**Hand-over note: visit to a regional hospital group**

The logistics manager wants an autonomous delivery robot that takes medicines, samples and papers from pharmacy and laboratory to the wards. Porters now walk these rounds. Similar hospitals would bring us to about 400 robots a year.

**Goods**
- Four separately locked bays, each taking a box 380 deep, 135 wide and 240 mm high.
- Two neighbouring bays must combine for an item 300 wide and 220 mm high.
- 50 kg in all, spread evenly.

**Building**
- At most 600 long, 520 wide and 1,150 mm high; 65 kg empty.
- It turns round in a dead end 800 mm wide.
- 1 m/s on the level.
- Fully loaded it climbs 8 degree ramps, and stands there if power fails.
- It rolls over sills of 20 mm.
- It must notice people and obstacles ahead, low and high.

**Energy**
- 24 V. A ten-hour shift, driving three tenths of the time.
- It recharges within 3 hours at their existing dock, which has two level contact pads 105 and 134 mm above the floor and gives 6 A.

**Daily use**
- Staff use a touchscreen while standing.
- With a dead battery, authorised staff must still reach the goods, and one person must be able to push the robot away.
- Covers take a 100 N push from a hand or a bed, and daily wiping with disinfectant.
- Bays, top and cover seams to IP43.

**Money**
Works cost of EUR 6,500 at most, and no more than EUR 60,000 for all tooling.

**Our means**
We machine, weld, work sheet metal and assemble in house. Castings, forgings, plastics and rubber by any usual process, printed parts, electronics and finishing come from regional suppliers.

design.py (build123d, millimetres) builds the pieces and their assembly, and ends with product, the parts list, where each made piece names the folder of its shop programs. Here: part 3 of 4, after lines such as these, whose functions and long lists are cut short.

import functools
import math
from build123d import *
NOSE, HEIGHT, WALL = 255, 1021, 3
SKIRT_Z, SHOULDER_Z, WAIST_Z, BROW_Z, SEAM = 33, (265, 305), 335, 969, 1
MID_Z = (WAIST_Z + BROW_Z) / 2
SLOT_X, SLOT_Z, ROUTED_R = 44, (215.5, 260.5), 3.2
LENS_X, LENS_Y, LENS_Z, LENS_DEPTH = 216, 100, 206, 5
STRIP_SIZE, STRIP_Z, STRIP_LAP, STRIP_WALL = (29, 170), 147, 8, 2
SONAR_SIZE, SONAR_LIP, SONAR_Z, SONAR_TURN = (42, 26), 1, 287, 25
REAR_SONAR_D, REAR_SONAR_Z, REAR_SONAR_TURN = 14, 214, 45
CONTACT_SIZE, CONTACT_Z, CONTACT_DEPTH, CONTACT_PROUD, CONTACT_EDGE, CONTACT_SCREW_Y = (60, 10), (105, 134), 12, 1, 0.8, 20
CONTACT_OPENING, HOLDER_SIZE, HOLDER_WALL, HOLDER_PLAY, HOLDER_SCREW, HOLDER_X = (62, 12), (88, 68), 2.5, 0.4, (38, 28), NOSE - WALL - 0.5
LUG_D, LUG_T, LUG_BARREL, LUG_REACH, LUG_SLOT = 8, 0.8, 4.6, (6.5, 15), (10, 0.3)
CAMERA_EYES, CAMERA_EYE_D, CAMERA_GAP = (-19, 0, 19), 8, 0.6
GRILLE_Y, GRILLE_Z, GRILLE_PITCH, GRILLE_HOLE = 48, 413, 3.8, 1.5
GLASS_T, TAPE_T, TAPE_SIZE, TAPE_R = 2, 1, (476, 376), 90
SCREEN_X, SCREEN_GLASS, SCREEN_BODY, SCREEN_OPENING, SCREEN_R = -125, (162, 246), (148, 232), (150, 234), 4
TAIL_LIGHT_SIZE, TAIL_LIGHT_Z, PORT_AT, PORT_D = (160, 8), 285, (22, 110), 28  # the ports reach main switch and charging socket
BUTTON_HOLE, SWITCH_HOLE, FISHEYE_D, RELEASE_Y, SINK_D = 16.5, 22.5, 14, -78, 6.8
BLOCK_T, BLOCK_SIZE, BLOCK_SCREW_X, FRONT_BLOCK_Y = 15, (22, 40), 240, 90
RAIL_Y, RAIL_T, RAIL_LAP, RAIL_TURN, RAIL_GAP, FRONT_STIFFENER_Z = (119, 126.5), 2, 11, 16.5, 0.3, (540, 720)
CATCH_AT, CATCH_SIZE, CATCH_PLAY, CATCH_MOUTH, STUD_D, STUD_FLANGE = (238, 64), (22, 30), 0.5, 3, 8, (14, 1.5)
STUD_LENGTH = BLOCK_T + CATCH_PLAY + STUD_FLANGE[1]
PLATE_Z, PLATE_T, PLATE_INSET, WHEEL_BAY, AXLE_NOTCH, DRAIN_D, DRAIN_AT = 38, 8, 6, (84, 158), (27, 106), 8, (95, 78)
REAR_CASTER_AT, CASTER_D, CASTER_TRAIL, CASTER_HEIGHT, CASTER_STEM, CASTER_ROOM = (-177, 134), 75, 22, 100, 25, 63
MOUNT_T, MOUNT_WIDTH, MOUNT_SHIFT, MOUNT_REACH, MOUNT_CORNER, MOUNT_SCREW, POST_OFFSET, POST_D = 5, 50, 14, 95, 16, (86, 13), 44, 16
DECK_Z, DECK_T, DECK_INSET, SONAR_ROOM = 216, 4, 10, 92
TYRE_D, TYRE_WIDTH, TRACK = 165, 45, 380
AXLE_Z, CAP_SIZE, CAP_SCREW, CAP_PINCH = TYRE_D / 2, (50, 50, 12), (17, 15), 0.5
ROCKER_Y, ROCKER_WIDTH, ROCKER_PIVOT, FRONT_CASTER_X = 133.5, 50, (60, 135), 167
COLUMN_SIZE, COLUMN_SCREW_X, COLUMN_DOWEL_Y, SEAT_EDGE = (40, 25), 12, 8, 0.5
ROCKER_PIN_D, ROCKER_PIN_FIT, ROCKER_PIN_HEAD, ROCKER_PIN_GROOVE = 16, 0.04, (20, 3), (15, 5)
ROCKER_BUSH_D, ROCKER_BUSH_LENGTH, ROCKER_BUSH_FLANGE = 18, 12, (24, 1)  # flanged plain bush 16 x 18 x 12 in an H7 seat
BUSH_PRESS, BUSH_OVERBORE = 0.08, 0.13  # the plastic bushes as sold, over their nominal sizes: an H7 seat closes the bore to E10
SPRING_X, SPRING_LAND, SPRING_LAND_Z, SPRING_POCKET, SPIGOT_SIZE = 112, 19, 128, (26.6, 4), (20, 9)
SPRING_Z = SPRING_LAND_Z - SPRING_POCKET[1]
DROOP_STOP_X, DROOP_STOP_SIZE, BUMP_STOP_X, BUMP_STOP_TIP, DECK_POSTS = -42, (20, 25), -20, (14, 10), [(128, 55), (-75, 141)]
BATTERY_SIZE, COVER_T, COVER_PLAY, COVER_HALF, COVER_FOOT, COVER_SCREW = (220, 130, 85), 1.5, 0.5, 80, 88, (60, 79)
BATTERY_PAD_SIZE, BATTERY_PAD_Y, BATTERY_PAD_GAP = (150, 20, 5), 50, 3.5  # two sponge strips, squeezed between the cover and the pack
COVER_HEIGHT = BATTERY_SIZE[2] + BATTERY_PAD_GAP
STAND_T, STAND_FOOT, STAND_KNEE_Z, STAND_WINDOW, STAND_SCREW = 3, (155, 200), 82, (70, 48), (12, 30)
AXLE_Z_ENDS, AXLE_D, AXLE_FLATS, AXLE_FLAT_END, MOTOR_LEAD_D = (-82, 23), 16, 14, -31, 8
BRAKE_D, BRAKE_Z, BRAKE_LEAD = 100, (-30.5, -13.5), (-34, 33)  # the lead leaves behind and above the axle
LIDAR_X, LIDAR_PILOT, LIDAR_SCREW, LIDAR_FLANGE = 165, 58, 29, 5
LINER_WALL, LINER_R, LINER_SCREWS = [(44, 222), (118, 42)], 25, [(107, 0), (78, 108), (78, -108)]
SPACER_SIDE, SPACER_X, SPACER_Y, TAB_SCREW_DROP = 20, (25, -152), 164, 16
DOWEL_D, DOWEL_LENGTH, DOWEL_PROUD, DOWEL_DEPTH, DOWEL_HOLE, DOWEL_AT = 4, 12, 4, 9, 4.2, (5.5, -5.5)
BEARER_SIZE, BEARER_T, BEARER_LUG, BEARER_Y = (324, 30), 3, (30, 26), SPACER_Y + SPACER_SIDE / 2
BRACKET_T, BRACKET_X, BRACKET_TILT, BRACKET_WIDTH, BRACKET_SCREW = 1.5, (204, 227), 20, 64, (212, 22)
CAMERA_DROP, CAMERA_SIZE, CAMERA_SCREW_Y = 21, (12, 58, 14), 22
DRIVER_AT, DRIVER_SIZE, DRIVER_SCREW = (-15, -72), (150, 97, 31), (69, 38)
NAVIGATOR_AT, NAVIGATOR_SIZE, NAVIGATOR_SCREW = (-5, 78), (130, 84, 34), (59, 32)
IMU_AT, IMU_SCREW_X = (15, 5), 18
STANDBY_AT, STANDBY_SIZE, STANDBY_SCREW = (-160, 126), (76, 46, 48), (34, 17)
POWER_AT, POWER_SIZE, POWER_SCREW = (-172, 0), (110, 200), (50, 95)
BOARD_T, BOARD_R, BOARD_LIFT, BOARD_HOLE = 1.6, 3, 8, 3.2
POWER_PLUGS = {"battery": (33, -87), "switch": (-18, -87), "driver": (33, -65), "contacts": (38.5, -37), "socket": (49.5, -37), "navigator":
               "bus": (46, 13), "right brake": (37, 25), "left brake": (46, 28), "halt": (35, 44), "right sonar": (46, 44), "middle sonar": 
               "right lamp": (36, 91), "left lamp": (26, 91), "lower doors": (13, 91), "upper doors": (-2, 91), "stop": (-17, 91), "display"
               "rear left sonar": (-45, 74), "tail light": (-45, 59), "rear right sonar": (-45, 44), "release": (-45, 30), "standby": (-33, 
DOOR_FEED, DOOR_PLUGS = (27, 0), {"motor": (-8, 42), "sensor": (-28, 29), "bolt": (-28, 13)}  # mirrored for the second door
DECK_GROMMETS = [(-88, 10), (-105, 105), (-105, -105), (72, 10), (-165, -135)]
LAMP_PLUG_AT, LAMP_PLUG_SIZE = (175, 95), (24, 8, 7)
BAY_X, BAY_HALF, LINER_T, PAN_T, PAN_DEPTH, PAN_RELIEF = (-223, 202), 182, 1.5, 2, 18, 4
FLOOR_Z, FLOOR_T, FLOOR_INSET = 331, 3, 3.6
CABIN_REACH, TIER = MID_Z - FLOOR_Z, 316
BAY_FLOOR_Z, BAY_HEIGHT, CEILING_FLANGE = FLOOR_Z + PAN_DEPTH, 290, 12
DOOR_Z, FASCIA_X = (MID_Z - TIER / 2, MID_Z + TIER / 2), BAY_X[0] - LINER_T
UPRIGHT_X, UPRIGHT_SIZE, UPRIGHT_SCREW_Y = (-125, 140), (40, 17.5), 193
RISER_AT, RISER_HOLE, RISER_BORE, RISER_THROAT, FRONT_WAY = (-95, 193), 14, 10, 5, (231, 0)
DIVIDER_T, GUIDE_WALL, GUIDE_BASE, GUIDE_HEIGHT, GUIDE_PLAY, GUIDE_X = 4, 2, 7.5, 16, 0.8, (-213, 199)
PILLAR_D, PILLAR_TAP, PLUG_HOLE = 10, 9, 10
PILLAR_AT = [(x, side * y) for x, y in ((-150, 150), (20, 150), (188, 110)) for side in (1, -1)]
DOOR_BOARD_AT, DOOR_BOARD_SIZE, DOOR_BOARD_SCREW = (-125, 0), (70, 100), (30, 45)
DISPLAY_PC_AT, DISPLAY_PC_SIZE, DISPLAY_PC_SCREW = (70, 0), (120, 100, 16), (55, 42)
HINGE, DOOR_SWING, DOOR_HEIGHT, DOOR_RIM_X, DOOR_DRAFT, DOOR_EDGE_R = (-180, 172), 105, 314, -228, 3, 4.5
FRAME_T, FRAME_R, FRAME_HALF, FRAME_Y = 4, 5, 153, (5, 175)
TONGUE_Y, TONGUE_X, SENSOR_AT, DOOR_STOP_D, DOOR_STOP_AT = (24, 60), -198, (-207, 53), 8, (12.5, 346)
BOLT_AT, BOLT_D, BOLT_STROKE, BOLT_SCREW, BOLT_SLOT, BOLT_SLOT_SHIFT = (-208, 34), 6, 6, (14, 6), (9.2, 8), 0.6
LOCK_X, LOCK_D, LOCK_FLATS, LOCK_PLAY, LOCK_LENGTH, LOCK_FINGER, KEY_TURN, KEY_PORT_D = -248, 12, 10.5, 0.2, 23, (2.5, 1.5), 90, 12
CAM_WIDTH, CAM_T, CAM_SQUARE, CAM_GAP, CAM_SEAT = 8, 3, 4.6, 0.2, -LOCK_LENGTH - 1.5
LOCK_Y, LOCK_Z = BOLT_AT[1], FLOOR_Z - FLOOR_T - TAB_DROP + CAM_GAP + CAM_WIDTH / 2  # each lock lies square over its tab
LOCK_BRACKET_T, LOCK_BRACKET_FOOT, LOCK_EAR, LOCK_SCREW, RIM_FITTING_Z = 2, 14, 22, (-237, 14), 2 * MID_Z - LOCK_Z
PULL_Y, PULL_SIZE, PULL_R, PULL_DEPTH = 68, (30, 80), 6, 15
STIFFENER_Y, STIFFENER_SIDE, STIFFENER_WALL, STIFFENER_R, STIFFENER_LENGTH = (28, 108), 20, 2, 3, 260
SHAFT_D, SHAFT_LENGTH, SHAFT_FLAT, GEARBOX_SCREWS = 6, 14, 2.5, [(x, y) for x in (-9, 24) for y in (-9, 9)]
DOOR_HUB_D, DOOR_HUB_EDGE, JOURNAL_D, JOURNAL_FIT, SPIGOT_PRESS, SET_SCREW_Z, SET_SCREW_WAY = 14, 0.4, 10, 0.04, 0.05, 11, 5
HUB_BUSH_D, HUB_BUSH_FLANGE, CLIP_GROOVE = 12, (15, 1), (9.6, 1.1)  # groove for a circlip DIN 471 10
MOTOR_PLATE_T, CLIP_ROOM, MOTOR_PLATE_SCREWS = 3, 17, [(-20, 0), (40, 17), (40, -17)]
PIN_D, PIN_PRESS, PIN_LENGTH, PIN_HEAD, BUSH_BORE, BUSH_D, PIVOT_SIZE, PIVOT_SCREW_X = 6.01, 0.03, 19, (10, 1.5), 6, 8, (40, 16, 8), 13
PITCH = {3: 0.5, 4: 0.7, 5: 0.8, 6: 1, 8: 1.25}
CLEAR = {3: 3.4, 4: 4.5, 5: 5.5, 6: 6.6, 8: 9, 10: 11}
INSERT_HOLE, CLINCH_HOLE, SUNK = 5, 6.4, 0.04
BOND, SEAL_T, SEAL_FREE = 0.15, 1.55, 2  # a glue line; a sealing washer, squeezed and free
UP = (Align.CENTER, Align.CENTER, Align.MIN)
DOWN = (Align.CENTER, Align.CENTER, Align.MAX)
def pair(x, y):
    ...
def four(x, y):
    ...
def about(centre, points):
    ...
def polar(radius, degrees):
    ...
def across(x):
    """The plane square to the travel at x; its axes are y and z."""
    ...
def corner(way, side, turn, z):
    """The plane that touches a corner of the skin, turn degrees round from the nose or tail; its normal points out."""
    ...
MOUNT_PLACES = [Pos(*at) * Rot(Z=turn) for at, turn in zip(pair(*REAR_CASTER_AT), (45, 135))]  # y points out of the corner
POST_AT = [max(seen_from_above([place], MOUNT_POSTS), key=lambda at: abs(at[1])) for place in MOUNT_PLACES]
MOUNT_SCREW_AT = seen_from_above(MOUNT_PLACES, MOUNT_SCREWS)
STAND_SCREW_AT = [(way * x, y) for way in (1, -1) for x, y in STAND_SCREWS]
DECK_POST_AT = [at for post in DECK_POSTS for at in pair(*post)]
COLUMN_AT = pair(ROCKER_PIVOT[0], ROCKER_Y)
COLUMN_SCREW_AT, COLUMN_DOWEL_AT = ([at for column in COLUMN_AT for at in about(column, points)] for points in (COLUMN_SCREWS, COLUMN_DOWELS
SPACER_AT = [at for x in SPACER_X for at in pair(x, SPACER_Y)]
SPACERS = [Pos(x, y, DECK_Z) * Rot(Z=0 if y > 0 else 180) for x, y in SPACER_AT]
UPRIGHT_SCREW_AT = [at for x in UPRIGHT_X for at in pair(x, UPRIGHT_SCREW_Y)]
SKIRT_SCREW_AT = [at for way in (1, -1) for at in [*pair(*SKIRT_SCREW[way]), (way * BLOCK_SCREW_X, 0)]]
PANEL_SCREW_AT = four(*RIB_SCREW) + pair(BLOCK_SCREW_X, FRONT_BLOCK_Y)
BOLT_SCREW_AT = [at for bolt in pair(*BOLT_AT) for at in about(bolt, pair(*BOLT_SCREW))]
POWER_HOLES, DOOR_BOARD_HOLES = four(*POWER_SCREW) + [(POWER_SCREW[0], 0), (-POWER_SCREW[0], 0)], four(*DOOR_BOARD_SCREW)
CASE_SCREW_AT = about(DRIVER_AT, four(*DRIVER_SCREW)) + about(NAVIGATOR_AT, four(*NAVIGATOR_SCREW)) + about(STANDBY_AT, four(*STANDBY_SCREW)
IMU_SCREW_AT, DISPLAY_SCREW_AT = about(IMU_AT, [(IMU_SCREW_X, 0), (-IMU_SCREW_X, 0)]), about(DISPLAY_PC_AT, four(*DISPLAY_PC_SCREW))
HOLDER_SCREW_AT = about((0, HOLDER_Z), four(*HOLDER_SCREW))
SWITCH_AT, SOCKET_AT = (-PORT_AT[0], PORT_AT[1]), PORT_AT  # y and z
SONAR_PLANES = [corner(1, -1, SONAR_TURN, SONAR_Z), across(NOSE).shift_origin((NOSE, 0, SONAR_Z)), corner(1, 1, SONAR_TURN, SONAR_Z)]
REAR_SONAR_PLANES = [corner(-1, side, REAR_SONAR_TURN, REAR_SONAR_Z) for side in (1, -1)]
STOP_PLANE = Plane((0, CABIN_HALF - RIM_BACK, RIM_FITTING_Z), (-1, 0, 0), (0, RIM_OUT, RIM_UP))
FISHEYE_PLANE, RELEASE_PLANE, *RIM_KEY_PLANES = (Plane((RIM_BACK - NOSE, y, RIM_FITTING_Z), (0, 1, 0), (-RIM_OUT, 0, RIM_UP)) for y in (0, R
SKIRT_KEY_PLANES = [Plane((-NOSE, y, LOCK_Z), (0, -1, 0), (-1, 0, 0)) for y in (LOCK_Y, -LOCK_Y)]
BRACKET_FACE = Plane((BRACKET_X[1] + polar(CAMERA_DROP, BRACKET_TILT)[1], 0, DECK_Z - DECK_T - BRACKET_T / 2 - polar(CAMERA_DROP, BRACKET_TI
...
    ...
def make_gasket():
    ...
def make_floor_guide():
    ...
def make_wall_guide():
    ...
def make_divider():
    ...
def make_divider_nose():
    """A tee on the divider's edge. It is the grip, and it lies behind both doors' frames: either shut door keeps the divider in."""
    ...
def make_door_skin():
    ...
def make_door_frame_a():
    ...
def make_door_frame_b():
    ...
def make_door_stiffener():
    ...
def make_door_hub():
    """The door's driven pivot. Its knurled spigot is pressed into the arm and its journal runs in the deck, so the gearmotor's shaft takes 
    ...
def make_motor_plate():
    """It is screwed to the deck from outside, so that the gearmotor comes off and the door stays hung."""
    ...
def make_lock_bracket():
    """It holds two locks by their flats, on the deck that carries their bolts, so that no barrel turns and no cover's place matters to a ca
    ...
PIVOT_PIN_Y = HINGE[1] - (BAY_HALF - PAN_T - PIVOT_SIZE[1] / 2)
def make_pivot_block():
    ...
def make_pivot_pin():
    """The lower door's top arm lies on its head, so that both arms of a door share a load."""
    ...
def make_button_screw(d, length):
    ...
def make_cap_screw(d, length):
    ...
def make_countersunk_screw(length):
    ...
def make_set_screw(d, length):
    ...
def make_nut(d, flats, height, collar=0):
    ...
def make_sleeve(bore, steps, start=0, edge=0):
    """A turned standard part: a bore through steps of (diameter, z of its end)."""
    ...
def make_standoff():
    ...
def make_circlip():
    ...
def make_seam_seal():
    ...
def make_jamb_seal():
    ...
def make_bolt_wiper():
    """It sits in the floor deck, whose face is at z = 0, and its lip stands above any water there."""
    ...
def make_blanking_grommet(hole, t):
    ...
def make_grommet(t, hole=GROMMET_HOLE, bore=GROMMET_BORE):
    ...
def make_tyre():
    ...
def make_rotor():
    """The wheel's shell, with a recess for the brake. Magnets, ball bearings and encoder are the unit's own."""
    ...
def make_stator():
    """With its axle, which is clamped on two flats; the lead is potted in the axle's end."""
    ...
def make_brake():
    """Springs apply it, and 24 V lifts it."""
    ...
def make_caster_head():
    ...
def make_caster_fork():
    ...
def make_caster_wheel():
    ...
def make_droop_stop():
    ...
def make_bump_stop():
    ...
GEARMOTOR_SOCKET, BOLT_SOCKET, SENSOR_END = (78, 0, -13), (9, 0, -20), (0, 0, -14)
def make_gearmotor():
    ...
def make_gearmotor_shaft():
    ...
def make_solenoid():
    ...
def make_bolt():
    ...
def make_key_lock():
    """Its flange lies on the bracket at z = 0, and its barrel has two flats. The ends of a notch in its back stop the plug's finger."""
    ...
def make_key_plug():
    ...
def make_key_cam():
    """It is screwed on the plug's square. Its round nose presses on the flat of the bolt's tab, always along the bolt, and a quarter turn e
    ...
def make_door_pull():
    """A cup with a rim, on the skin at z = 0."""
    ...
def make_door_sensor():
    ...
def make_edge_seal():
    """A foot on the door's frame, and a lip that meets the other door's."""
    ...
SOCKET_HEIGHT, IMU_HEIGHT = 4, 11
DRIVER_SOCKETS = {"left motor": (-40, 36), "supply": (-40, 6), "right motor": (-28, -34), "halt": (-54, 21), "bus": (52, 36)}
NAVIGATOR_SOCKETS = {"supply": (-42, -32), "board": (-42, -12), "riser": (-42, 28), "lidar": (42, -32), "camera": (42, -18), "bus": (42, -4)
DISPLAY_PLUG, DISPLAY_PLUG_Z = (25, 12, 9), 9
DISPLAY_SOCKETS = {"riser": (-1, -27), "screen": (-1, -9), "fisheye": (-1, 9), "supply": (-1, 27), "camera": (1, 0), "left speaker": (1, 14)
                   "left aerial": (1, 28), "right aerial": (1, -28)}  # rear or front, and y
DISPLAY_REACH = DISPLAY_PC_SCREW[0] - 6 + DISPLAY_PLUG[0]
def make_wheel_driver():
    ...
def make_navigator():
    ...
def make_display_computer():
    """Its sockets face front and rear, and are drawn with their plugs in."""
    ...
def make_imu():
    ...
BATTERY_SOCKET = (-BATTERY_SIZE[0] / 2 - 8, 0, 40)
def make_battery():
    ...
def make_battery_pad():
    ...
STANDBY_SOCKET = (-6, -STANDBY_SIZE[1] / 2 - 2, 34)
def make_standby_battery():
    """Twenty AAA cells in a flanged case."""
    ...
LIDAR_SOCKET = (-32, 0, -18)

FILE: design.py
def make_lidar_base():
    """z = 0 is the underside of the deck."""
    with BuildPart() as base:
        with BuildSketch():
            RectangleRounded(2 * LIDAR_SCREW + 10, 2 * LIDAR_SCREW + 10, 5)
            holes(CLEAR[3], four(LIDAR_SCREW, LIDAR_SCREW))
        extrude(amount=-LIDAR_FLANGE)
        Cylinder(28, 26, align=DOWN)
        Cylinder(LIDAR_PILOT / 2 - 0.2, 8, align=UP)
        Cylinder(6, 20, align=UP)
        with Locations(LIDAR_SOCKET):
            Box(6, 12, 7, align=(Align.MIN, Align.CENTER, Align.CENTER))
    return base.part


def make_lidar_head():
    with BuildPart() as head:
        with Locations((0, 0, 8.05)):
            Cylinder(27, 31, align=UP)
        fillet(head.edges().sort_by(Axis.Z)[-1], 4)
        Cylinder(6.03, 21, align=UP, mode=Mode.SUBTRACT)
        with Locations(*[Pos(24, y, 26) * Rot(Y=90) for y in (9, -9)]):
            Cylinder(6.5, 10, mode=Mode.SUBTRACT)
    return head.part


def make_depth_camera():
    """It stands on its back and looks along z."""
    with BuildPart() as camera:
        Box(*CAMERA_SIZE, align=UP)
        Box(6, 10, 3, align=DOWN)
        with Locations(*[(0, y, CAMERA_SIZE[2]) for y in CAMERA_EYES]):
            Hole(3, 1)
        with Locations(*pair(0, CAMERA_SCREW_Y)):
            Hole(1.5, 6)
    return camera.part


SONAR_DEPTH, SMALL_PLUG = 18, (10, 5, 6)


def sonar_outline(beyond):
    with BuildSketch() as outline:
        SlotOverall(SONAR_SIZE[0] + 2 * beyond, SONAR_SIZE[1] + 2 * beyond)
    return outline.sketch


def make_sonar_sleeve():
    """Its lip lies on the skirt, and two barbs catch behind the wall."""
    with BuildPart() as sleeve:
        extrude(sonar_outline(0.2), amount=-10)
        extrude(sonar_outline(SONAR_LIP), amount=0.8)
        with Locations((0, 0, -WALL - 0.5)):
            Box(14, SONAR_SIZE[1] + 1.6, 2, align=DOWN)
        extrude(sonar_outline(-2), amount=10, both=True, mode=Mode.SUBTRACT)
    return sleeve.part


def make_front_sonar():
    with BuildPart() as sonar:
        with BuildSketch():
            add(sonar_outline(-2))
        extrude(amount=-SONAR_DEPTH)
        with BuildSketch(), Locations((9, 0), (-9, 0)):
            Circle(8)
            Circle(6.5, mode=Mode.SUBTRACT)
        extrude(amount=-1, mode=Mode.SUBTRACT)
        with Locations((0, 0, -SONAR_DEPTH)):
            Box(*SMALL_PLUG, align=DOWN)
    return sonar.part


def make_rear_sonar():
    with BuildPart() as sonar:
        revolve(solid_section(stepped(-SONAR_DEPTH, [(REAR_SONAR_D - 0.2, 0.1), (REAR_SONAR_D + 2, 0.8)], 0.3)), Axis.Z)
        with Locations((0, 0, -SONAR_DEPTH)):
            Box(*SMALL_PLUG, align=DOWN)
    return sonar.part


def make_lamp_plug():
    with BuildPart() as plug:
        Box(*LAMP_PLUG_SIZE, align=DOWN)
    return plug.part


def make_cable_lug():
    """A ring terminal: eye, tongue and insulated crimp barrel."""
    with BuildPart() as lug:
        with BuildSketch():
            Circle(LUG_D / 2)
            Rectangle(LUG_BARREL - 1, LUG_REACH[0] + 1, align=(Align.CENTER, Align.MAX))
            holes(4.3, [(0, 0)])
        extrude(amount=LUG_T)
        with BuildSketch(Plane.XZ.offset(LUG_REACH[0])), Locations((0, LUG_BARREL / 2 + 0.1)):
            Circle(LUG_BARREL / 2)
        extrude(amount=LUG_REACH[1] - LUG_REACH[0])
    return lug.part


def make_corner_lamp():
    with BuildPart() as lamp:
        with Locations((LENS_X + 4, LENS_Y + 4, LENS_Z + 1)):
            Box(60, 100, 7, align=Align.MIN)
        add(base_band(LENS_DEPTH, LENS_DEPTH + 2.5, SKIRT_Z, SHOULDER_Z[0]), mode=Mode.INTERSECT)
    return lamp.part


def make_tail_light():
    with BuildPart() as light:
        with BuildSketch():
            SlotOverall(TAIL_LIGHT_SIZE[0] - 0.4, TAIL_LIGHT_SIZE[1] - 0.4)
        extrude(amount=-WALL)
        with Locations((0, 0, -WALL)):
            Box(TAIL_LIGHT_SIZE[0] + 10, TAIL_LIGHT_SIZE[1] + 10, 7, align=DOWN)
    return light.part


SWITCH_DEPTH, SOCKET_DEPTH = 30, 18


def make_panel_switch(d):
    return make_sleeve(0, [(d, 0), (d + 3, 1.5), (d - 4, 2.5)], -SWITCH_DEPTH, 0.4)


def make_charging_socket():
    """With its rubber cap on."""
    return make_sleeve(0, [(16, 0), (19, 2), (18, 6)], -SOCKET_DEPTH, 0.4)


def make_stop_button():
    with BuildPart() as button:
        revolve(solid_section(stepped(-SWITCH_DEPTH, [(16, 0), (21, 4), (12, 10), (30, 19)], 0.4)[:-2] + [(15, 19)]), Axis.Z)
        fillet(button.edges().sort_by(Axis.Z)[-1], 5)
    return button.part


def make_fisheye():
    with BuildPart() as camera:
        with Locations((0, 0, 3)):
            Cylinder(FISHEYE_D / 2, 24, align=DOWN)
        fillet(camera.edges().sort_by(Axis.Z)[-1], 3)
    return camera.part


SPEAKER_DEPTH = 22


def make_speaker():
    with BuildPart() as speaker:
        revolve(section([(0, -9), (8, -9), (21, -1), (21, 0), (25, 0), (25, -3), (15, -12), (15, -SPEAKER_DEPTH), (0, -SPEAKER_DEPTH)]), Axis.Z)
    return speaker.part


SCREEN_SOCKET = (SCREEN_BODY[0] / 2, -20, -8)


def make_screen():
    with BuildPart() as screen:
        with BuildSketch():
            RectangleRounded(*SCREEN_GLASS, 6)
        extrude(amount=GLASS_T)
        with BuildSketch():
            RectangleRounded(*SCREEN_BODY, SCREEN_R)
        extrude(amount=-12)
    return screen.part


AERIAL_AT = (190, 60)


def make_aerial():
    with BuildPart() as aerial:
        Box(20, 70, 0.8, align=DOWN)
    return aerial.part


# ================================================================ where the copies stand
SIDES = [Location(), Rot(Z=180)]
FLIP = Pos(Z=MID_Z) * Rot(X=180) * Pos(Z=-MID_Z)
TIERS = [Location(), FLIP]  # the upper door deck is the lower one turned over
BELOW = Rot(X=180)
WHEELS = [side * Pos(0, TRACK / 2, AXLE_Z) * Rot(X=-90) for side in SIDES]
ROCKERS = [Pos(x, y) for x, y in pair(0, ROCKER_Y)]
ROCKER_AXES = [place * Pos(ROCKER_PIVOT[0], 0, ROCKER_PIVOT[1]) * Rot(X=-90 * side) for place, side in zip(ROCKERS, (1, -1))]  # z points outward
CASTERS = [Pos(x, y) for x, y in pair(FRONT_CASTER_X, ROCKER_Y) + pair(*REAR_CASTER_AT)]
DECK_UNDER, FLOOR_UNDER, TOP_Z = DECK_Z - DECK_T, FLOOR_Z - FLOOR_T, MID_Z + CABIN_REACH + FLOOR_T
DOORS = [tier * Pos(Z=DOOR_Z[0]) * Rot(X=turn) for tier in TIERS for turn in (0, 180)]
DOOR_NAMES = ["lower left door", "lower right door", "upper right door", "upper left door"]
DOOR_DRIVES = [tier * Pos(HINGE[0], side * HINGE[1], FLOOR_UNDER - MOTOR_PLATE_T) * Rot(Z=-90 * side) for tier in TIERS for side in (1, -1)]
BOLTS = [tier * Pos(x, y, FLOOR_UNDER) for tier in TIERS for x, y in pair(*BOLT_AT)]
DOOR_SENSORS = [tier * Pos(x, y, FLOOR_UNDER) for tier in TIERS for x, y in pair(*SENSOR_AT)]
DOOR_BOARDS = [tier * Pos(*DOOR_BOARD_AT, FLOOR_UNDER - BOARD_LIFT) * BELOW for tier in TIERS]

POWER_BOARD = Pos(*POWER_AT, DECK_Z + BOARD_LIFT)
BOARD_SEATS = [board * Pos(*at) for board in DOOR_BOARDS for at in DOOR_BOARD_HOLES] + [POWER_BOARD * Pos(*at) for at in POWER_HOLES]
PIVOTS = [tier * Pos(HINGE[0], HINGE[1] - PIVOT_PIN_Y, MID_Z) for tier in TIERS]
UPRIGHTS = [tier * Pos(x, BAY_HALF + LINER_T, MID_Z) for tier in TIERS for x in UPRIGHT_X]
BAYS = [Pos(Z=BAY_FLOOR_Z + k * TIER) for k in range(2)]
GUIDES = [tier * bay * Pos(GUIDE_X[0], 0) for tier in TIERS for bay in BAYS]
RIBS = [side * Pos(Z=MID_Z + end * (CABIN_REACH - BLOCK_T / 2)) for side in TIERS for end in (-1, 1)]
FRONT_BLOCKS = [tier * Pos(x, y, FLOOR_Z + BLOCK_T / 2) for tier in TIERS for x, y in pair(BLOCK_SCREW_X, FRONT_BLOCK_Y)]
SKIRT_BLOCKS = [Pos(Z=PLATE_Z + BLOCK_T / 2) * turn for turn in (Location(), BELOW)]
END_BLOCKS = [side * Pos(BLOCK_SCREW_X, 0, PLATE_Z + BLOCK_T / 2) for side in SIDES]
CONTACTS = [across(NOSE + CONTACT_PROUD).location * Pos(0, z) for z in CONTACT_Z]
CAMERAS = [BRACKET_FACE.location, SHELF_FACE.location]
CATCHES = [side * Pos(x, y, FLOOR_UNDER) for side in SIDES for x, y in pair(*CATCH_AT)]
LOCKS = [tier * Plane((LOCK_X, y, LOCK_Z), (0, -1, 0), (-1, 0, 0)).location for tier in TIERS for y in (LOCK_Y, -LOCK_Y)]
KEY_PORTS = [plane.location for plane in SKIRT_KEY_PLANES + RIM_KEY_PLANES]
LENSES = [Location(), Pos(Z=LENS_Z + SLOT_Z[0]) * BELOW]
TAIL = across(-NOSE).location * Rot(Y=180)
TAIL_LIGHT = TAIL * Pos(0, TAIL_LIGHT_Z)
MAIN_SWITCH, CHARGING_SOCKET = (TAIL * Pos(-y, z, STAND_X - NOSE) for y, z in (SWITCH_AT, SOCKET_AT))
SPEAKERS = [across(PANEL_BACK).location * Pos(y, GRILLE_Z) for y in (GRILLE_Y, -GRILLE_Y)]
SCREEN = Pos(SCREEN_X, 0, HEIGHT - GLASS_T)
LIDAR = Pos(LIDAR_X, 0, DECK_UNDER)
DRIVER, NAVIGATOR = (DRIVER_AT, DECK_Z, DRIVER_SIZE, DRIVER_SOCKETS), (NAVIGATOR_AT, DECK_Z, NAVIGATOR_SIZE, NAVIGATOR_SOCKETS)
HANDS, RED, GREY, BEND = ["left", "right"], "red rubber", "grey rubber", 3.5  # a cable bends at that many diameters


def on(points, z, turn=Location()):
    return [Pos(x, y, z) * turn for x, y in points]


def both_tiers(places):
    return [tier * place for tier in TIERS for place in places]


def xyz(place, *at):
    return [round(v, 2) for v in (place * Pos(*at or (0, 0, 0))).position]


def way_of(place, z=1):
    return [round(v, 4) for v in Plane(place).z_dir * z]


def named(piece, *numbers):
    return [f"{piece}-{n}" for n in numbers]


def run(piece, first, last):
    return named(piece, *range(first, last + 1))


def put(copies, way=None, travel=40):
    return {"put": [copies] if isinstance(copies, str) else copies, **({"from": way, "travel": travel} if way else {})}


def group(name, *steps):
    return {"group": name, "steps": list(steps)}


def thread(male, d, start, end, pitch=None):
    return {"male": male, "d": d, "pitch": pitch or PITCH[d], "from": list(start), "to": list(end)}


def made(folder, material, finish, **more):
    return {"folder": folder, "material": material, "finish": finish, **more}


def bought(name, finish, grams, **more):
    return {"bought": name, "finish": finish, "grams": grams, **more}


# ================================================================ cables
def lead(d, *points, finish="black rubber", bodies=()):
    """A cable along straight runs with round corners. Its first points lie on bodies, the rest on the robot's body."""
    points = [Vector(p) for p in points]
    ways = [(b - a).normalized() for a, b in zip(points, points[1:])]
    through = [(0, points[0], ways[0])]
    for k, (p, a, b) in enumerate(zip(points[1:], ways, ways[1:]), 1):
        reach = BEND * d * math.tan(math.radians(a.get_angle(b)) / 2)
        through += [(k, p - a * reach, a), (k, p + b * reach, b)]
    through += [(len(ways), points[-1], ways[-1])]
    return {"d": d, "finish": finish, "through": [[bodies[k] if k < len(bodies) else "body", [round(v, 2) for v in p], [round(v, 4) for v in way]] for k, p, way in through]}


def out_of(place, start, *further):
    """Points on a part's own z axis."""
    return [xyz(place, 0, 0, z) for z in (start, *further)]


def rise(at, *heights):
    return [(at[0], at[1], z) for z in heights]


def strand(hole, radius, turn):
    """A cable's place in a grommet that it shares."""
    return about(hole, [polar(radius, turn)])[0]


def from_board(name, z, aside=(0, 0)):
    return rise(xyz(POWER_BOARD, *about(POWER_PLUGS[name], [aside])[0], 0), DECK_Z + BOARD_LIFT + BOARD_T, z)


def into(unit, name, z):
    at, base, size, sockets = unit
    return rise(about(at, [sockets[name]])[0], z, base + size[2] + SOCKET_HEIGHT)


def to_display(name, lead_in):
    """Straight into a plug of the display computer."""
    way, y = DISPLAY_SOCKETS[name]
    return [(DISPLAY_PC_AT[0] + way * (DISPLAY_REACH + d), DISPLAY_PC_AT[1] + y, TOP_Z + DISPLAY_PLUG_Z) for d in (lead_in, 0)]


def power_cables():
    """Batteries, switch, chargers, wheel driver, motors and brakes."""
    middle, left, right, _, rear = DECK_GROMMETS
    battery, (bend, end) = xyz(Pos(Z=PLATE_Z), *BATTERY_SOCKET), out_of(MAIN_SWITCH, -60, -SWITCH_DEPTH)
    cables = [lead(7, *from_board("battery", 272), *rise(strand(rear, 4.5, 0), 272, 150), *rise((-145, 0), 150, battery[2]), battery, finish=RED),
              lead(7, *from_board("switch", 272), *rise(strand(rear, 4.5, 180), 272, 165), *rise(bend, 165), bend, end, finish=RED),
              lead(7, *from_board("driver", 279), *into(DRIVER, "supply", 279), finish=RED)]
    bend, end = out_of(CHARGING_SOCKET, -40, -SOCKET_DEPTH)
    cables += [lead(4, *from_board("socket", 248), *rise(strand(middle, 5.5, 230), 248, 170), *rise(bend, 170), bend, end, finish=RED)]
    for hand, wheel, way, side, z in zip(HANDS, WHEELS, (left, right), (1, -1), (262, 286)):
        rocker, lane, brake = [f"{hand} rocker"] * 2, side * 79, (BRAKE_LEAD[0], side * (TRACK / 2 + BRAKE_Z[0]), AXLE_Z + BRAKE_LEAD[1])
        cables += [lead(MOTOR_LEAD_D, xyz(wheel, 0, 0, AXLE_Z_ENDS[0]), (0, lane, AXLE_Z), *rise((-70, lane), AXLE_Z, 135), *rise(strand(way, 4, -45 * side), 180, 290),
                        *into(DRIVER, f"{hand} motor", 290), bodies=rocker),
                   lead(3, brake, *rise((brake[0], side * 112), brake[2], 175), *rise(strand(way, 6, 135 * side), 175, z), *from_board(f"{hand} brake", z)[::-1],
                        finish="yellow rubber", bodies=rocker)]
    for contact, side, finish in zip(CONTACTS, (1, -1), ("black rubber", RED)):
        end, bend = (xyz(contact, 0, LUG_REACH[1] + up, -CONTACT_DEPTH - LUG_BARREL / 2) for up in (0, 10.5))
        cables += [lead(3, *from_board("contacts", 258 + 3 * side, (0, 2.5 * side)), *rise(strand(middle, 5.5, 320 + 30 * side), 258 + 3 * side, bend[2]), (190, 0, bend[2]), bend, end, finish=finish)]
    standby = xyz(Pos(*STANDBY_AT, DECK_Z), *STANDBY_SOCKET)
    plug = from_board("standby", standby[2])
    cables += [lead(2.5, *plug, (standby[0], *plug[1][1:]), standby, finish=RED)]
    return cables + [lead(2.5, *from_board("halt", 298), *into(DRIVER, "halt", 298), finish="yellow rubber")]


def skirt_cables():
    """Each has a plug at the skirt's end and a loop, so that a skirt is drawn off by a hand's width and unplugged."""
    middle, cables = DECK_GROMMETS[0], []
    for hand, side, plug in zip(HANDS, (1, -1), pair(*LAMP_PLUG_AT)):
        z, (bend, end) = DECK_UNDER - LAMP_PLUG_SIZE[2] / 2, out_of(corner(1, side, 15, LENS_Z + 2.5).location, -45, -LENS_DEPTH - 2.5)
        behind, back, front, ahead = about(plug, [(way * LAMP_PLUG_SIZE[0] / 2 + d, 0) for way, d in ((-1, -15), (-1, 0), (1, 0), (1, 12))])
        high, low = 275 + 2 * side, 186 + 4 * side
        cables += [lead(2.5, *from_board(f"{hand} lamp", high), (-115, 88, high), *rise(strand(middle, 5.5, 80 + 30 * side), high, low), *rise(behind, low, z), *rise(back, z)),
                   lead(2.5, *rise(front, z), *rise(ahead, z, 160), *rise(bend, 160), bend, end)]
    for name, plane, side in zip(("right", "middle", "left"), SONAR_PLANES, (-1, 0, 1)):
        lane, z = 80 * side + 24, 304 + 4 * side
        cables += [lead(3, *from_board(f"{name} sonar", z), (60, lane, z), (190, lane, z), (190, lane - 24, z), (100, lane - 24, z), (100, lane - 24, SONAR_Z - 10),
                        *out_of(plane.location, -60, -SONAR_DEPTH - SMALL_PLUG[2]), finish=GREY)]
    for hand, plane, z in zip(HANDS, REAR_SONAR_PLANES, (294, 280)):
        bend, end = out_of(plane.location, -36, -SONAR_DEPTH - SMALL_PLUG[2])
        cables += [lead(3, *from_board(f"rear {hand} sonar", z), *rise(bend, z), bend, end, finish=GREY)]
    bend, end = out_of(TAIL_LIGHT, -27, -WALL - 7)
    return cables + [lead(2.5, *from_board("tail light", 266), (-232, 20, 266), *rise((bend[0], -45), 266, bend[2]), bend, end)]


def base_cables():
    front, (bend, end) = DECK_GROMMETS[3], out_of(BUTTON_PLANE.location, -50, -SWITCH_DEPTH)
    cables = [lead(2.5, *from_board("button", 264), *rise(bend, 264), bend, end)]
    scanner, (bend, end) = xyz(LIDAR, *LIDAR_SOCKET), out_of(CAMERAS[0], -40, -3)
    return cables + [
        lead(3.5, *from_board("navigator", 282), *into(NAVIGATOR, "supply", 282), finish=RED),
        lead(3.5, *from_board("bus", 268), *into(NAVIGATOR, "board", 268), finish=GREY),
        lead(3.5, *into(DRIVER, "bus", 280)[::-1], *into(NAVIGATOR, "bus", 280), finish=GREY),
        lead(3, *rise(IMU_AT, DECK_Z + IMU_HEIGHT + SOCKET_HEIGHT, 268), *into(NAVIGATOR, "imu", 268)),
        lead(4, scanner, *rise(strand(front, 4.5, -90), scanner[2], 271), *into(NAVIGATOR, "lidar", 271)),
        lead(4, end, bend, *rise(strand(front, 4.5, 90), bend[2], 274), *into(NAVIGATOR, "camera", 274))]


def door_cables(tier):
    """Motor, bolt and sensor of both doors of a tier."""
    cables, board, level = [], FLOOR_UNDER - BOARD_LIFT - BOARD_T, 304
    for side, drive, bolt, sensor in zip((1, -1), DOOR_DRIVES, BOLTS, DOOR_SENSORS):
        motor_plug, sensor_plug, bolt_plug = ((DOOR_BOARD_AT[0] + x, side * y) for x, y in DOOR_PLUGS.values())
        motor, coil, tail = xyz(drive, *GEARMOTOR_SOCKET), xyz(bolt, *BOLT_SOCKET), xyz(sensor, *SENSOR_END)
        runs = [(3.5, [motor, (motor[0], side * 76, motor[2]), (-160, side * 60, level), *rise(motor_plug, level, board)]),
                (2.5, [coil, (coil[0] + 16, *coil[1:]), *rise(bolt_plug, coil[2], board)]),
                (2.5, [tail, *rise(tail, level), *rise(sensor_plug, level, board)])]
        cables += [lead(d, *[xyz(tier, *p) for p in points]) for d, points in runs]
    return cables


def cabin_cables():
    """Power rises on the left and data on the right, between the cabin's wall and the side panel. What sits in the top rim has slack to lift it by a hand's width."""
    (left, right), loft, feed = pair(*RISER_AT), 1010, [xyz(board, *DOOR_FEED, BOARD_T) for board in DOOR_BOARDS]
    bend, end = out_of(STOP_PLANE.location, -58, SEAL_T - SWITCH_DEPTH)
    release, eye, camera = out_of(RELEASE_PLANE.location, -SWITCH_DEPTH, -42), out_of(FISHEYE_PLANE.location, -21, -55), out_of(CAMERAS[1], -3, -50)
    cables = [
        lead(4, *from_board("lower doors", 292), (-148, 10, 292), *rise(feed[0], 292), feed[0], finish=RED),
        lead(4, *from_board("upper doors", 272), *rise(strand(left, 2.7, -30), 272, 1002), *rise(feed[1], 1002), feed[1], finish=RED),
        lead(4, *from_board("stop", 279), *rise(strand(left, 2.7, 90), 279, 1000), (-60, 180, 1000), (-30, 100, 1000), (40, 100, 1000), (35, bend[1] - 20, bend[2]), (0, bend[1] - 20, bend[2]), end,
             finish="yellow rubber"),
        lead(4, *from_board("display", 286), *rise(strand(left, 2.7, 210), 286, loft), (-70, 130, 997), *to_display("supply", 45), finish=RED),
        lead(4, *into(NAVIGATOR, "riser", 316)[::-1], (-60, -100, 316), (-72, -140, 290), *rise(strand(right, 2.2, 0), 290, 1000), (-70, -130, 997), *to_display("riser", 45), finish="blue rubber"),
        lead(2.5, *from_board("release", 252), *rise(strand(right, 2.7, 180), 252, 995), (-110, -140, 982), (-70, -70, 982), (-190, -85, 981), *release[::-1], finish="yellow rubber"),
        lead(4, xyz(SCREEN, *SCREEN_SOCKET), (50, -20, 1011), (50, 14, 1009), (-32, 14, 1009), *to_display("screen", 28)),
        lead(3.5, *eye, (-175, -8, 1001), (-85, -12, 1003), (-85, -45, 995), (-58, -45, 990), *to_display("fisheye", 54)),
        lead(4, *camera, (190, 0, camera[1][2]), *to_display("camera", 20))]
    for hand, side, speaker in zip(HANDS, (1, -1), SPEAKERS):
        end, bend = out_of(speaker, -SPEAKER_DEPTH, -38)
        aerial = (AERIAL_AT[0], side * AERIAL_AT[1])
        cables += [lead(2.5, end, bend, *rise(bend, 880), *rise(strand(FRONT_WAY, 7, 135 * side), 930, 1003), (185, side * 14, 1003), *to_display(f"{hand} speaker", 20)),
                   lead(1.2, *rise(aerial, HEIGHT - 2 * WALL - 0.8, 1005), (80, aerial[1], 1005), (80, side * 48, 1000), (160, side * 48, 1000), *to_display(f"{hand} aerial", 16), finish=GREY)]
    return cables


if __name__ == "__main__":
    m3x5, m3x6, m3x8, m4x6, m4x8, m4x10 = (make_button_screw(*size) for size in ((3, 5), (3, 6), (3, 8), (4, 6), (4, 8), (4, 10)))
    m3x10, m4x16, m4x20, m5x8, m5x10, m6x12, m6x16 = (make_button_screw(*size) for size in ((3, 10), (4, 16), (4, 20), (5, 8), (5, 10), (6, 12), (6, 16)))
    caster_mount, caster_head, caster_fork, caster_wheel, caster_nut = make_caster_mount(), make_caster_head(), make_caster_fork(), make_caster_wheel(), make_nut(10, 16, 8.4, 3)
    post, deck_post, spring, rocker, column, axle_cap = make_post(), make_deck_post(), make_spring(), make_rocker(), make_rocker_column(), make_axle_cap()
    rocker_bush = make_sleeve(ROCKER_PIN_D + BUSH_OVERBORE, [(ROCKER_BUSH_D + BUSH_PRESS, 0), ROCKER_BUSH_FLANGE], ROCKER_BUSH_FLANGE[1] - ROCKER_BUSH_LENGTH)
    rocker_pin, pin_screw, spigot, droop_stop = make_rocker_pin(), make_set_screw(5, 10), make_sleeve(4.3, [SPIGOT_SIZE], edge=0.5), make_droop_stop()
    bump_stop, lock_nut, stator, brake, rotor, tyre = make_bump_stop(), make_nut(8, 13, 6.8), make_stator(), make_brake(), make_rotor(), make_tyre()
    spacer, depth_camera, standoff, pillar, grommet = make_spacer(), make_depth_camera(), make_standoff(), make_pillar(), make_grommet(DECK_T)
    dowel, lamp_plug, battery_pad = make_sleeve(0, [(DOWEL_D, DOWEL_LENGTH)], edge=0.4), make_lamp_plug(), make_battery_pad()
    cabin_wall, pan, upright, gasket, divider, divider_nose = make_cabin_wall(), make_pan(), make_upright(), make_gasket(), make_divider(), make_divider_nose()
    floor_guide, wall_guide, clinch_nut, insert = make_floor_guide(), make_wall_guide(), make_sleeve(5, [(CLINCH_HOLE, 0), (8.7, 2)], -0.9), make_sleeve(4, [(INSERT_HOLE, 0)], -8)
    door_skin, frame_a, frame_b, stiffener, door_hub = make_door_skin(), make_door_frame_a(), make_door_frame_b(), make_door_stiffener(), make_door_hub()
    door_bush, pivot_block, pivot_pin = make_sleeve(BUSH_BORE + BUSH_OVERBORE, [(BUSH_D + BUSH_PRESS, 0), (12, 0.9)], -FRAME_T), make_pivot_block(), make_pivot_pin()
    hub_bush, circlip = make_sleeve(JOURNAL_D + BUSH_OVERBORE, [(HUB_BUSH_D + BUSH_PRESS, 0), (HUB_BUSH_FLANGE[0], HUB_BUSH_FLANGE[1] - 0.05)], -FLOOR_T), make_circlip()
    door_stop, door_pull = make_sleeve(0, [(DOOR_STOP_D, FASCIA_X - DOOR_RIM_X)], edge=0.5), make_door_pull()
    gearmotor, gearmotor_shaft, set_screw, solenoid, bolt = make_gearmotor(), make_gearmotor_shaft(), make_set_screw(4, 4), make_solenoid(), make_bolt()
    key_lock, key_plug, key_cam, key_nut = make_key_lock(), make_key_plug(), make_key_cam(), make_nut(LOCK_D, 14, 3)
    lock_bracket, sill_seal, jamb_seal, bolt_wiper = make_lock_bracket(), make_sill_seal(), make_jamb_seal(), make_bolt_wiper()
    door_sensor, door_board, side_panel, panel_rib, panel_block = make_door_sensor(), make_door_board(), make_side_panel(), make_panel_rib(), make_panel_block()
    front_rail, front_stiffener, seam_seal, skirt_catch = make_front_rail(), make_front_stiffener(), make_seam_seal(), make_skirt_catch()
    stud = make_sleeve(4.3, [(STUD_FLANGE[0], -BLOCK_T - CATCH_PLAY), (STUD_D, 0)], -STUD_LENGTH)
    front_block, rear_block, seam_strip, corner_lens, corner_lamp = make_front_skirt_block(), make_rear_skirt_block(), make_seam_strip(), make_corner_lens(), make_corner_lamp()
    contact, front_sonar, rear_sonar, lug = make_charging_contact(), make_front_sonar(), make_rear_sonar(), make_cable_lug()
    motor_plate, edge_seal, sonar_sleeve = make_motor_plate(), make_edge_seal(), make_sonar_sleeve()
    plug, key_cap = make_blanking_grommet(PLUG_HOLE, PAN_T), make_blanking_grommet(KEY_PORT_D, WALL)
    speaker, aerial, button_nut, rim_screw = make_speaker(), make_aerial(), make_nut(16, 19, 3), make_countersunk_screw(10)

    assembly = Compound(children=[
        make_base_plate(),  # Base plate-1
        *[p * caster_mount for p in MOUNT_PLACES],  # Caster mount
        *[p * m6x12 for p in on(MOUNT_SCREW_AT, PLATE_Z + MOUNT_T)],  # Mount screw
        *[p * caster_head for p in CASTERS],  # Caster head
        *[p * caster_fork for p in CASTERS],  # Caster fork
        *[p * Pos(-CASTER_TRAIL, 0, CASTER_D / 2) * Rot(X=90) * caster_wheel for p in CASTERS],  # Caster wheel
        *[p * Pos(Z=z) * caster_nut for p, z in zip(CASTERS, [ARM_Z] * 2 + [CASTER_HEIGHT + MOUNT_T] * 2)],  # Caster nut
        *[p * post for p in on(POST_AT, CASTER_HEIGHT + MOUNT_T)],  # Post
        *[p * deck_post for p in on(DECK_POST_AT, PLATE_Z)],  # Deck post
        *[p * m6x16 for p in on(POST_AT, CASTER_HEIGHT, BELOW) + on(POST_AT + DECK_POST_AT + COLUMN_SCREW_AT, DECK_Z)],  # Post screw
        *[p * make_button_screw(6, 20) for p in on(DECK_POST_AT + COLUMN_SCREW_AT, PLATE_Z - PLATE_T, BELOW)],  # Foot screw
        *[p * column for p in on(COLUMN_AT, PLATE_Z)],  # Rocker column
        *[p * dowel for p in on(COLUMN_DOWEL_AT, PLATE_Z - DOWEL_PROUD)],  # Column dowel
        *[p * end * Pos(Z=COLUMN_SIZE[1] / 2) * rocker_bush for p in ROCKER_AXES for end in (Location(), BELOW)],  # Rocker bush
        *[p * rocker for p in ROCKERS],  # Rocker
        *[p * Pos(Z=-ROCKER_WIDTH / 2) * rocker_pin for p in ROCKER_AXES],  # Rocker pin
        *[p * at * pin_screw for p in ROCKERS for at in on(pair(ROCKER_PIVOT[0], CHEEK_Y), ROCKER_PIVOT[1] + ROCKER_PIN_GROOVE[0] / 2 + 10)],  # Pin screw
        *[p * Pos(Z=AXLE_Z - AXLE_FLATS / 2) * axle_cap for p in ROCKERS],  # Axle cap
        *[p * at * make_cap_screw(5, 20) for p in ROCKERS for at in on(four(*CAP_SCREW), AXLE_Z - AXLE_FLATS / 2 - CAP_SIZE[2], BELOW)],  # Cap screw
        *[p * Pos(SPRING_X, 0, SPRING_Z) * spring for p in ROCKERS],  # Spring
        *[p * Pos(SPRING_X, 0, DECK_UNDER) * BELOW * spigot for p in ROCKERS],  # Spring spigot
        *[p * Pos(SPRING_X, 0, DECK_UNDER - SPIGOT_SIZE[1]) * BELOW * make_button_screw(4, 12) for p in ROCKERS],  # Spigot screw
        *[p * Pos(DROOP_STOP_X, 0, PLATE_Z) * droop_stop for p in ROCKERS],  # Droop stop
        *[p * Pos(BUMP_STOP_X, 0) * bump_stop for p in ROCKERS],  # Bump stop
        *[p * Pos(BUMP_STOP_X, 0) * face * lock_nut for face in (Pos(Z=DECK_UNDER) * BELOW, Pos(Z=DECK_Z)) for p in ROCKERS],  # Lock nut
        *[p * stator for p in WHEELS],  # Stator
        *[p * brake for p in WHEELS],  # Brake
        *[p * rotor for p in WHEELS],  # Rotor
        *[p * tyre for p in WHEELS],  # Tyre
        Pos(Z=PLATE_Z) * make_battery(),  # Battery-1
        Pos(Z=PLATE_Z) * make_battery_cover(),  # Battery cover-1
        *[p * battery_pad for p in on(pair(0, BATTERY_PAD_Y), PLATE_Z + COVER_HEIGHT)],  # Battery pad
        *[p * m4x8 for p in on(four(*COVER_SCREW), PLATE_Z + COVER_T)],  # Cover screw
        make_contact_stand(),  # Contact stand-1
        SIDES[1] * make_switch_stand(),  # Switch stand-1
        *[p * m5x10 for p in on(STAND_SCREW_AT, PLATE_Z + STAND_T)],  # Stand screw
        make_lidar_deck(),  # Lidar deck-1
        *[p * grommet for p in on(DECK_GROMMETS, DECK_Z)],  # Deck grommet
        *[p * spacer for p in SPACERS],  # Spacer
        *[p * Pos(*DOWEL_AT, z) * dowel for p in SPACERS for z in (-DOWEL_PROUD, SPACER_LENGTH + DOWEL_PROUD - DOWEL_LENGTH)],  # Dowel
        *[p * lamp_plug for p in on(pair(*LAMP_PLUG_AT), DECK_UNDER)],  # Lamp plug
        *[p * m6x16 for p in on(SPACER_AT, DECK_UNDER, BELOW)],  # Spacer screw

        *[p * Pos(0, SPACER_SIDE / 2 + BEARER_T, SPACER_LENGTH - TAB_SCREW_DROP) * Rot(X=-90) * m6x16 for p in SPACERS],  # Cabin screw
        LIDAR * make_lidar_base(),  # Lidar base-1
        LIDAR * make_lidar_head(),  # Lidar head-1
        *[LIDAR * p * m3x8 for p in on(four(LIDAR_SCREW, LIDAR_SCREW), -LIDAR_FLANGE, BELOW)],  # Lidar screw
        make_camera_bracket(),  # Camera bracket-1
        *[p * m3x5 for p in on(pair(*BRACKET_SCREW), DECK_UNDER - BRACKET_T, BELOW)],  # Bracket screw
        *[p * depth_camera for p in CAMERAS],  # Depth camera
        *[camera * p * m3x6 for camera, t in zip(CAMERAS, (BRACKET_T, LINER_T)) for p in on(pair(0, CAMERA_SCREW_Y), -t, BELOW)],  # Camera screw
        Pos(*DRIVER_AT, DECK_Z) * make_wheel_driver(),  # Wheel driver-1
        Pos(*NAVIGATOR_AT, DECK_Z) * make_navigator(),  # Navigation computer-1
        Pos(*STANDBY_AT, DECK_Z) * make_standby_battery(),  # Standby battery-1
        *[p * m4x6 for p in on(CASE_SCREW_AT, DECK_Z + 2)],  # Case screw
        Pos(*IMU_AT, DECK_Z) * make_imu(),  # Inertial unit-1
        *[p * m3x6 for p in on(IMU_SCREW_AT, DECK_Z + 2) + on(DISPLAY_SCREW_AT, TOP_Z + 2)],  # Unit screw
        POWER_BOARD * make_power_board(),  # Power board-1
        *[p * door_board for p in DOOR_BOARDS],  # Door board
        *[p * Pos(Z=-BOARD_LIFT) * standoff for p in BOARD_SEATS],  # Standoff
        *[p * Pos(Z=BOARD_T) * m3x6 for p in BOARD_SEATS],  # Board screw
        make_slot_floor(),  # Slot floor-1
        make_slot_wall(),  # Slot wall-1
        make_slot_ceiling(),  # Slot ceiling-1
        *[p * m4x8 for p in on(LINER_SCREWS, DECK_Z + WALL)],  # Liner screw
        BUTTON_PLANE.location * make_panel_switch(16),  # Power button-1
        *[plane.location * Pos(Z=-WALL) * BELOW * button_nut for plane in (BUTTON_PLANE, STOP_PLANE, RELEASE_PLANE)],  # Button nut
        make_floor_deck(),  # Floor deck-1
        make_top_deck(),  # Top deck-1
        Pos(*FRONT_WAY, TOP_Z) * make_grommet(FLOOR_T),  # Top grommet-1
        *[p * make_grommet(FLOOR_T, RISER_HOLE, RISER_BORE) for p in both_tiers(on(pair(*RISER_AT), FLOOR_UNDER, BELOW))],  # Riser grommet
        *[p * Pos(Z=MID_Z) * cabin_wall for p in TIERS],  # Cabin wall
        *[p * pan for p in BAYS],  # Pan
        FLIP * BAYS[0] * make_roof(),  # Roof-1
        *[FLIP * BAYS[0] * p * plug for p in on(PILLAR_AT, 0)],  # Roof plug
        BAYS[0] * Pos(Z=BAY_HEIGHT + LINER_T) * make_bay_ceiling(),  # Bay ceiling-1
        Pos(Z=MID_Z) * make_fascia(),  # Fascia-1
        make_camera_shelf(),  # Camera shelf-1
        *[p * upright for p in UPRIGHTS],  # Upright
        *[p * clinch_nut for p in both_tiers(on(UPRIGHT_SCREW_AT, FLOOR_Z + LINER_T))],  # Clinch nut
        *[FLIP * p * m5x8 for p in on(UPRIGHT_SCREW_AT, FLOOR_UNDER, BELOW)],  # Upright screw
        Pos(0, BEARER_Y, FLOOR_UNDER) * make_left_bearer(),  # Left bearer-1
        Pos(0, -BEARER_Y, FLOOR_UNDER) * make_right_bearer(),  # Right bearer-1
        *[p * make_button_screw(5, 12) for p in on(UPRIGHT_SCREW_AT, FLOOR_UNDER - BEARER_T, BELOW)],  # Bearer screw
        *[Pos(Z=z) * gasket for z in DOOR_Z],  # Gasket
        *[tier * Pos(FASCIA_X, y, z) * Rot(Y=-90) * door_stop for tier in TIERS for y, z in four(*DOOR_STOP_AT)[::2]],  # Door stop
        *[p * floor_guide for p in GUIDES],  # Floor guide
        *[p * Pos(BAY_X[1], 0, GUIDE_HEIGHT) * Rot(Y=-90) * wall_guide for p in BAYS],  # Wall guide
        *[p * Pos(Z=GUIDE_BASE) * divider for p in BAYS],  # Divider
        *[p * Pos(FASCIA_X, 0, GUIDE_BASE) * divider_nose for p in BAYS],  # Divider nose
        *[p * door_skin for p in DOORS],  # Door skin
        *[p * frame_a for p in DOORS[::2]],  # Door frame A
        *[p * frame_b for p in DOORS[1::2]],  # Door frame B
        *[p * Pos(WALL + STIFFENER_SIDE / 2 - NOSE, y) * stiffener for p in DOORS for y in STIFFENER_Y],  # Door stiffener
        *[p * Pos(DOOR_RIM_X, 0) * edge_seal for p in DOORS],  # Edge seal
        *[p * TAIL * Pos(-PULL_Y, 0) * door_pull for p in DOORS],  # Door pull
        *[p * door_bush for p in both_tiers(on(pair(*HINGE), DOOR_Z[0] + FRAME_HALF))],  # Door bush
        *[p * pivot_block for p in PIVOTS],  # Pivot block
        *[p * pivot_pin for p in on(pair(*HINGE), DOOR_Z[0] + FRAME_HALF - FRAME_T - 0.1)],  # Pivot pin
        *[p * Pos(x, PIVOT_SIZE[1] / 2 + PAN_T + LINER_T) * Rot(X=-90) * m4x10 for p in PIVOTS for x in (PIVOT_SCREW_X, -PIVOT_SCREW_X)],  # Pivot screw
        *[p * gearmotor for p in DOOR_DRIVES],  # Gearmotor
        *[p * gearmotor_shaft for p in DOOR_DRIVES],  # Gearmotor shaft
        *[p * motor_plate for p in DOOR_DRIVES],  # Motor plate
        *[p * at * make_countersunk_screw(8) for p in DOOR_DRIVES for at in on(GEARBOX_SCREWS, MOTOR_PLATE_T - SUNK)],  # Gearmotor screw
        *[p * at * m3x6 for p in DOOR_DRIVES for at in on(MOTOR_PLATE_SCREWS, 0, BELOW)],  # Plate screw
        *[p * door_hub for p in DOOR_DRIVES],  # Door hub
        *[p * hub_bush for p in both_tiers(on(pair(*HINGE), FLOOR_Z))],  # Hub bush
        *[p * Pos(Z=MOTOR_PLATE_T - CLIP_GROOVE[1] + 0.05) * circlip for p in DOOR_DRIVES],  # Circlip
        *[p * Pos(-SHAFT_FLAT - 4, 0, SET_SCREW_Z) * Rot(Y=-90) * set_screw for p in DOOR_DRIVES],  # Set screw
        *[p * solenoid for p in BOLTS],  # Solenoid
        *[p * bolt for p in BOLTS],  # Bolt
        *[p * m3x5 for p in both_tiers(on(BOLT_SCREW_AT, FLOOR_UNDER - 2, BELOW))],  # Solenoid screw
        *[p * bolt_wiper for p in on(pair(*BOLT_AT), FLOOR_Z)],  # Bolt wiper
        *[p * lock_bracket for p in TIERS],  # Lock bracket
        *[p * m3x5 for p in both_tiers(on(pair(*LOCK_SCREW), FLOOR_UNDER - LOCK_BRACKET_T, BELOW))],  # Lock screw
        *[p * key_lock for p in LOCKS],  # Key lock
        *[p * key_plug for p in LOCKS],  # Key plug
        *[p * key_cam for p in LOCKS],  # Key cam
        *[p * Pos(Z=CAM_SEAT - CAM_T) * BELOW * m3x6 for p in LOCKS],  # Cam screw
        *[p * Pos(Z=-LOCK_BRACKET_T) * BELOW * key_nut for p in LOCKS],  # Key nut
        *[p * key_cap for p in KEY_PORTS],  # Key cap
        *[p * door_sensor for p in DOOR_SENSORS],  # Door sensor
        Pos(*DISPLAY_PC_AT, TOP_Z) * make_display_computer(),  # Display computer-1
        *[p * pillar for p in on(PILLAR_AT, TOP_Z)],  # Pillar
        *[p * m3x10 for p in on(PILLAR_AT, TOP_Z - FLOOR_T, BELOW)],  # Pillar screw
        *[p * Pos(Z=MID_Z) * side_panel for p in TIERS],  # Side panel
        *[p * panel_rib for p in RIBS],  # Panel rib
        make_front_panel(),  # Front panel-1
        *[p * Pos(Z=MID_Z) * front_rail for p in TIERS],  # Front rail
        *[Pos(PANEL_BACK - STIFFENER_SIDE / 2, 0, z) * Rot(X=90) * front_stiffener for z in FRONT_STIFFENER_Z],  # Front stiffener
        *[Pos(Z=z) * seam_seal for z in (WAIST_Z, BROW_Z)],  # Seam seal
        *[p * sill_seal for p in TIERS],  # Sill seal
        *[p * Pos(BAY_X[0], BAY_HALF + LINER_T, MID_Z) * jamb_seal for p in TIERS],  # Jamb seal
        *[p * panel_block for p in FRONT_BLOCKS + END_BLOCKS],  # Panel block
        *[p * insert for p in both_tiers(on(PANEL_SCREW_AT, FLOOR_Z, BELOW)) + on(SKIRT_SCREW_AT, PLATE_Z, BELOW)],  # Insert
        *[p * m4x10 for p in both_tiers(on(PANEL_SCREW_AT, FLOOR_UNDER, BELOW))],  # Panel screw
        *[p * speaker for p in SPEAKERS],  # Speaker
        make_top_rim(),  # Top rim-1
        *[p * rim_screw for p in on(PILLAR_AT, HEIGHT - WALL - SUNK)],  # Rim screw
        make_top_tape(),  # Top tape-1
        make_top_glass(),  # Top glass-1
        SCREEN * make_screen(),  # Touchscreen-1
        STOP_PLANE.location * Pos(Z=SEAL_T) * make_stop_button(),  # Stop button-1
        STOP_PLANE.location * make_sleeve(16, [(21, SEAL_T)], SEAL_T - SEAL_FREE),  # Button seal-1
        RELEASE_PLANE.location * make_panel_switch(16),  # Release button-1
        FISHEYE_PLANE.location * make_fisheye(),  # Fisheye camera-1
        *[p * aerial for p in on(pair(*AERIAL_AT), HEIGHT - 2 * WALL)],  # Aerial
        make_front_skirt(),  # Front skirt-1
        make_rear_skirt(),  # Rear skirt-1
        *[p * front_block for p in SKIRT_BLOCKS],  # Front skirt block
        *[p * rear_block for p in SKIRT_BLOCKS],  # Rear skirt block
        *[p * m4x16 for p in on(SKIRT_SCREW_AT, PLATE_Z - PLATE_T, BELOW)],  # Skirt screw
        *[p * Pos(Z=-(BLOCK_T + CATCH_PLAY) / 2) * skirt_catch for p in CATCHES],  # Skirt catch
        *[p * stud for p in CATCHES],  # Catch stud
        *[p * Pos(Z=-STUD_LENGTH) * BELOW * m4x20 for p in CATCHES],  # Stud screw
        *[p * seam_strip for p in (Location(), Pos(Z=2 * STRIP_Z) * BELOW)],  # Seam strip
        make_camera_window(),  # Camera window-1
        *[p * corner_lens for p in LENSES],  # Corner lens
        *[p * corner_lamp for p in LENSES],  # Corner lamp
        *[plane.location * front_sonar for plane in SONAR_PLANES],  # Front sonar
        *[plane.location * sonar_sleeve for plane in SONAR_PLANES],  # Sonar sleeve
        *[plane.location * rear_sonar for plane in REAR_SONAR_PLANES],  # Rear sonar
        make_contact_holder(),  # Contact holder-1
        *[across(HOLDER_X - SUNK).location * Pos(*at) * make_countersunk_screw(6) for at in HOLDER_SCREW_AT],  # Holder screw
        *[p * contact for p in CONTACTS],  # Charging contact
        *[p * Pos(x, 0, -CONTACT_DEPTH - HOLDER_WALL) * BELOW * m4x8 for p in CONTACTS for x in (CONTACT_SCREW_Y, -CONTACT_SCREW_Y)],  # Contact screw
        *[p * Pos(Z=-CONTACT_DEPTH) * BELOW * lug for p in CONTACTS],  # Cable lug
        *[p * Pos(Z=-CONTACT_DEPTH - LUG_T) * BELOW * m4x6 for p in CONTACTS],  # Lug screw
        TAIL_LIGHT * make_tail_light(),  # Tail light-1
        MAIN_SWITCH * make_panel_switch(22),  # Main switch-1
        MAIN_SWITCH * Pos(Z=-STAND_T) * BELOW * make_nut(22, 25, 3),  # Switch nut-1
        CHARGING_SOCKET * make_charging_socket(),  # Charging socket-1
        CHARGING_SOCKET * Pos(Z=-STAND_T) * BELOW * button_nut,  # Button nut-4
    ])

    X, Y, Z, BACK, RIGHT, UNDER = [1, 0, 0], [0, 1, 0], [0, 0, 1], [-1, 0, 0], [0, -1, 0], [0, 0, -1]
    WHITE, BLACK, COATED, BRIGHT = "#eef0f2 plastic", "#0b0b0d plastic", "black paint", "aluminium"
    STEEL, SHEET, ALLOY, LINER = "mild steel S235", "steel DC01", "aluminium 6061-T6", "aluminium 5052-H32"
    CASTER, GEARMOTOR = "swivel caster 75 mm polyurethane 50 kg, M10 stem", "worm gear motor 24 V 6 W 1:600 10 rpm 1.2 N m with 2.5 N m slip clutch and Hall encoder, 6 mm D shaft"
    HUB_MOTOR = "6.5 inch hub servo motor 24 V 250 W with solid tyre, Hall sensors, 4096 count encoder and spring-applied brake 8 N m"
    KEY_LOCK = "miniature cam lock M12x1 with flats 10.5, 23 long, keyed alike, quarter turn"
    SOLENOID, SCANNER = "solenoid bolt 24 V 4 W, spring thrown, 6 mm stroke, with hand release tab", "lidar 360 degrees 40 m with brushless spindle motor, 5 V 2 W"
    SONAR = "ultrasonic sensor, two probes in a rubber sleeve, 12 V 0.1 W RS485"
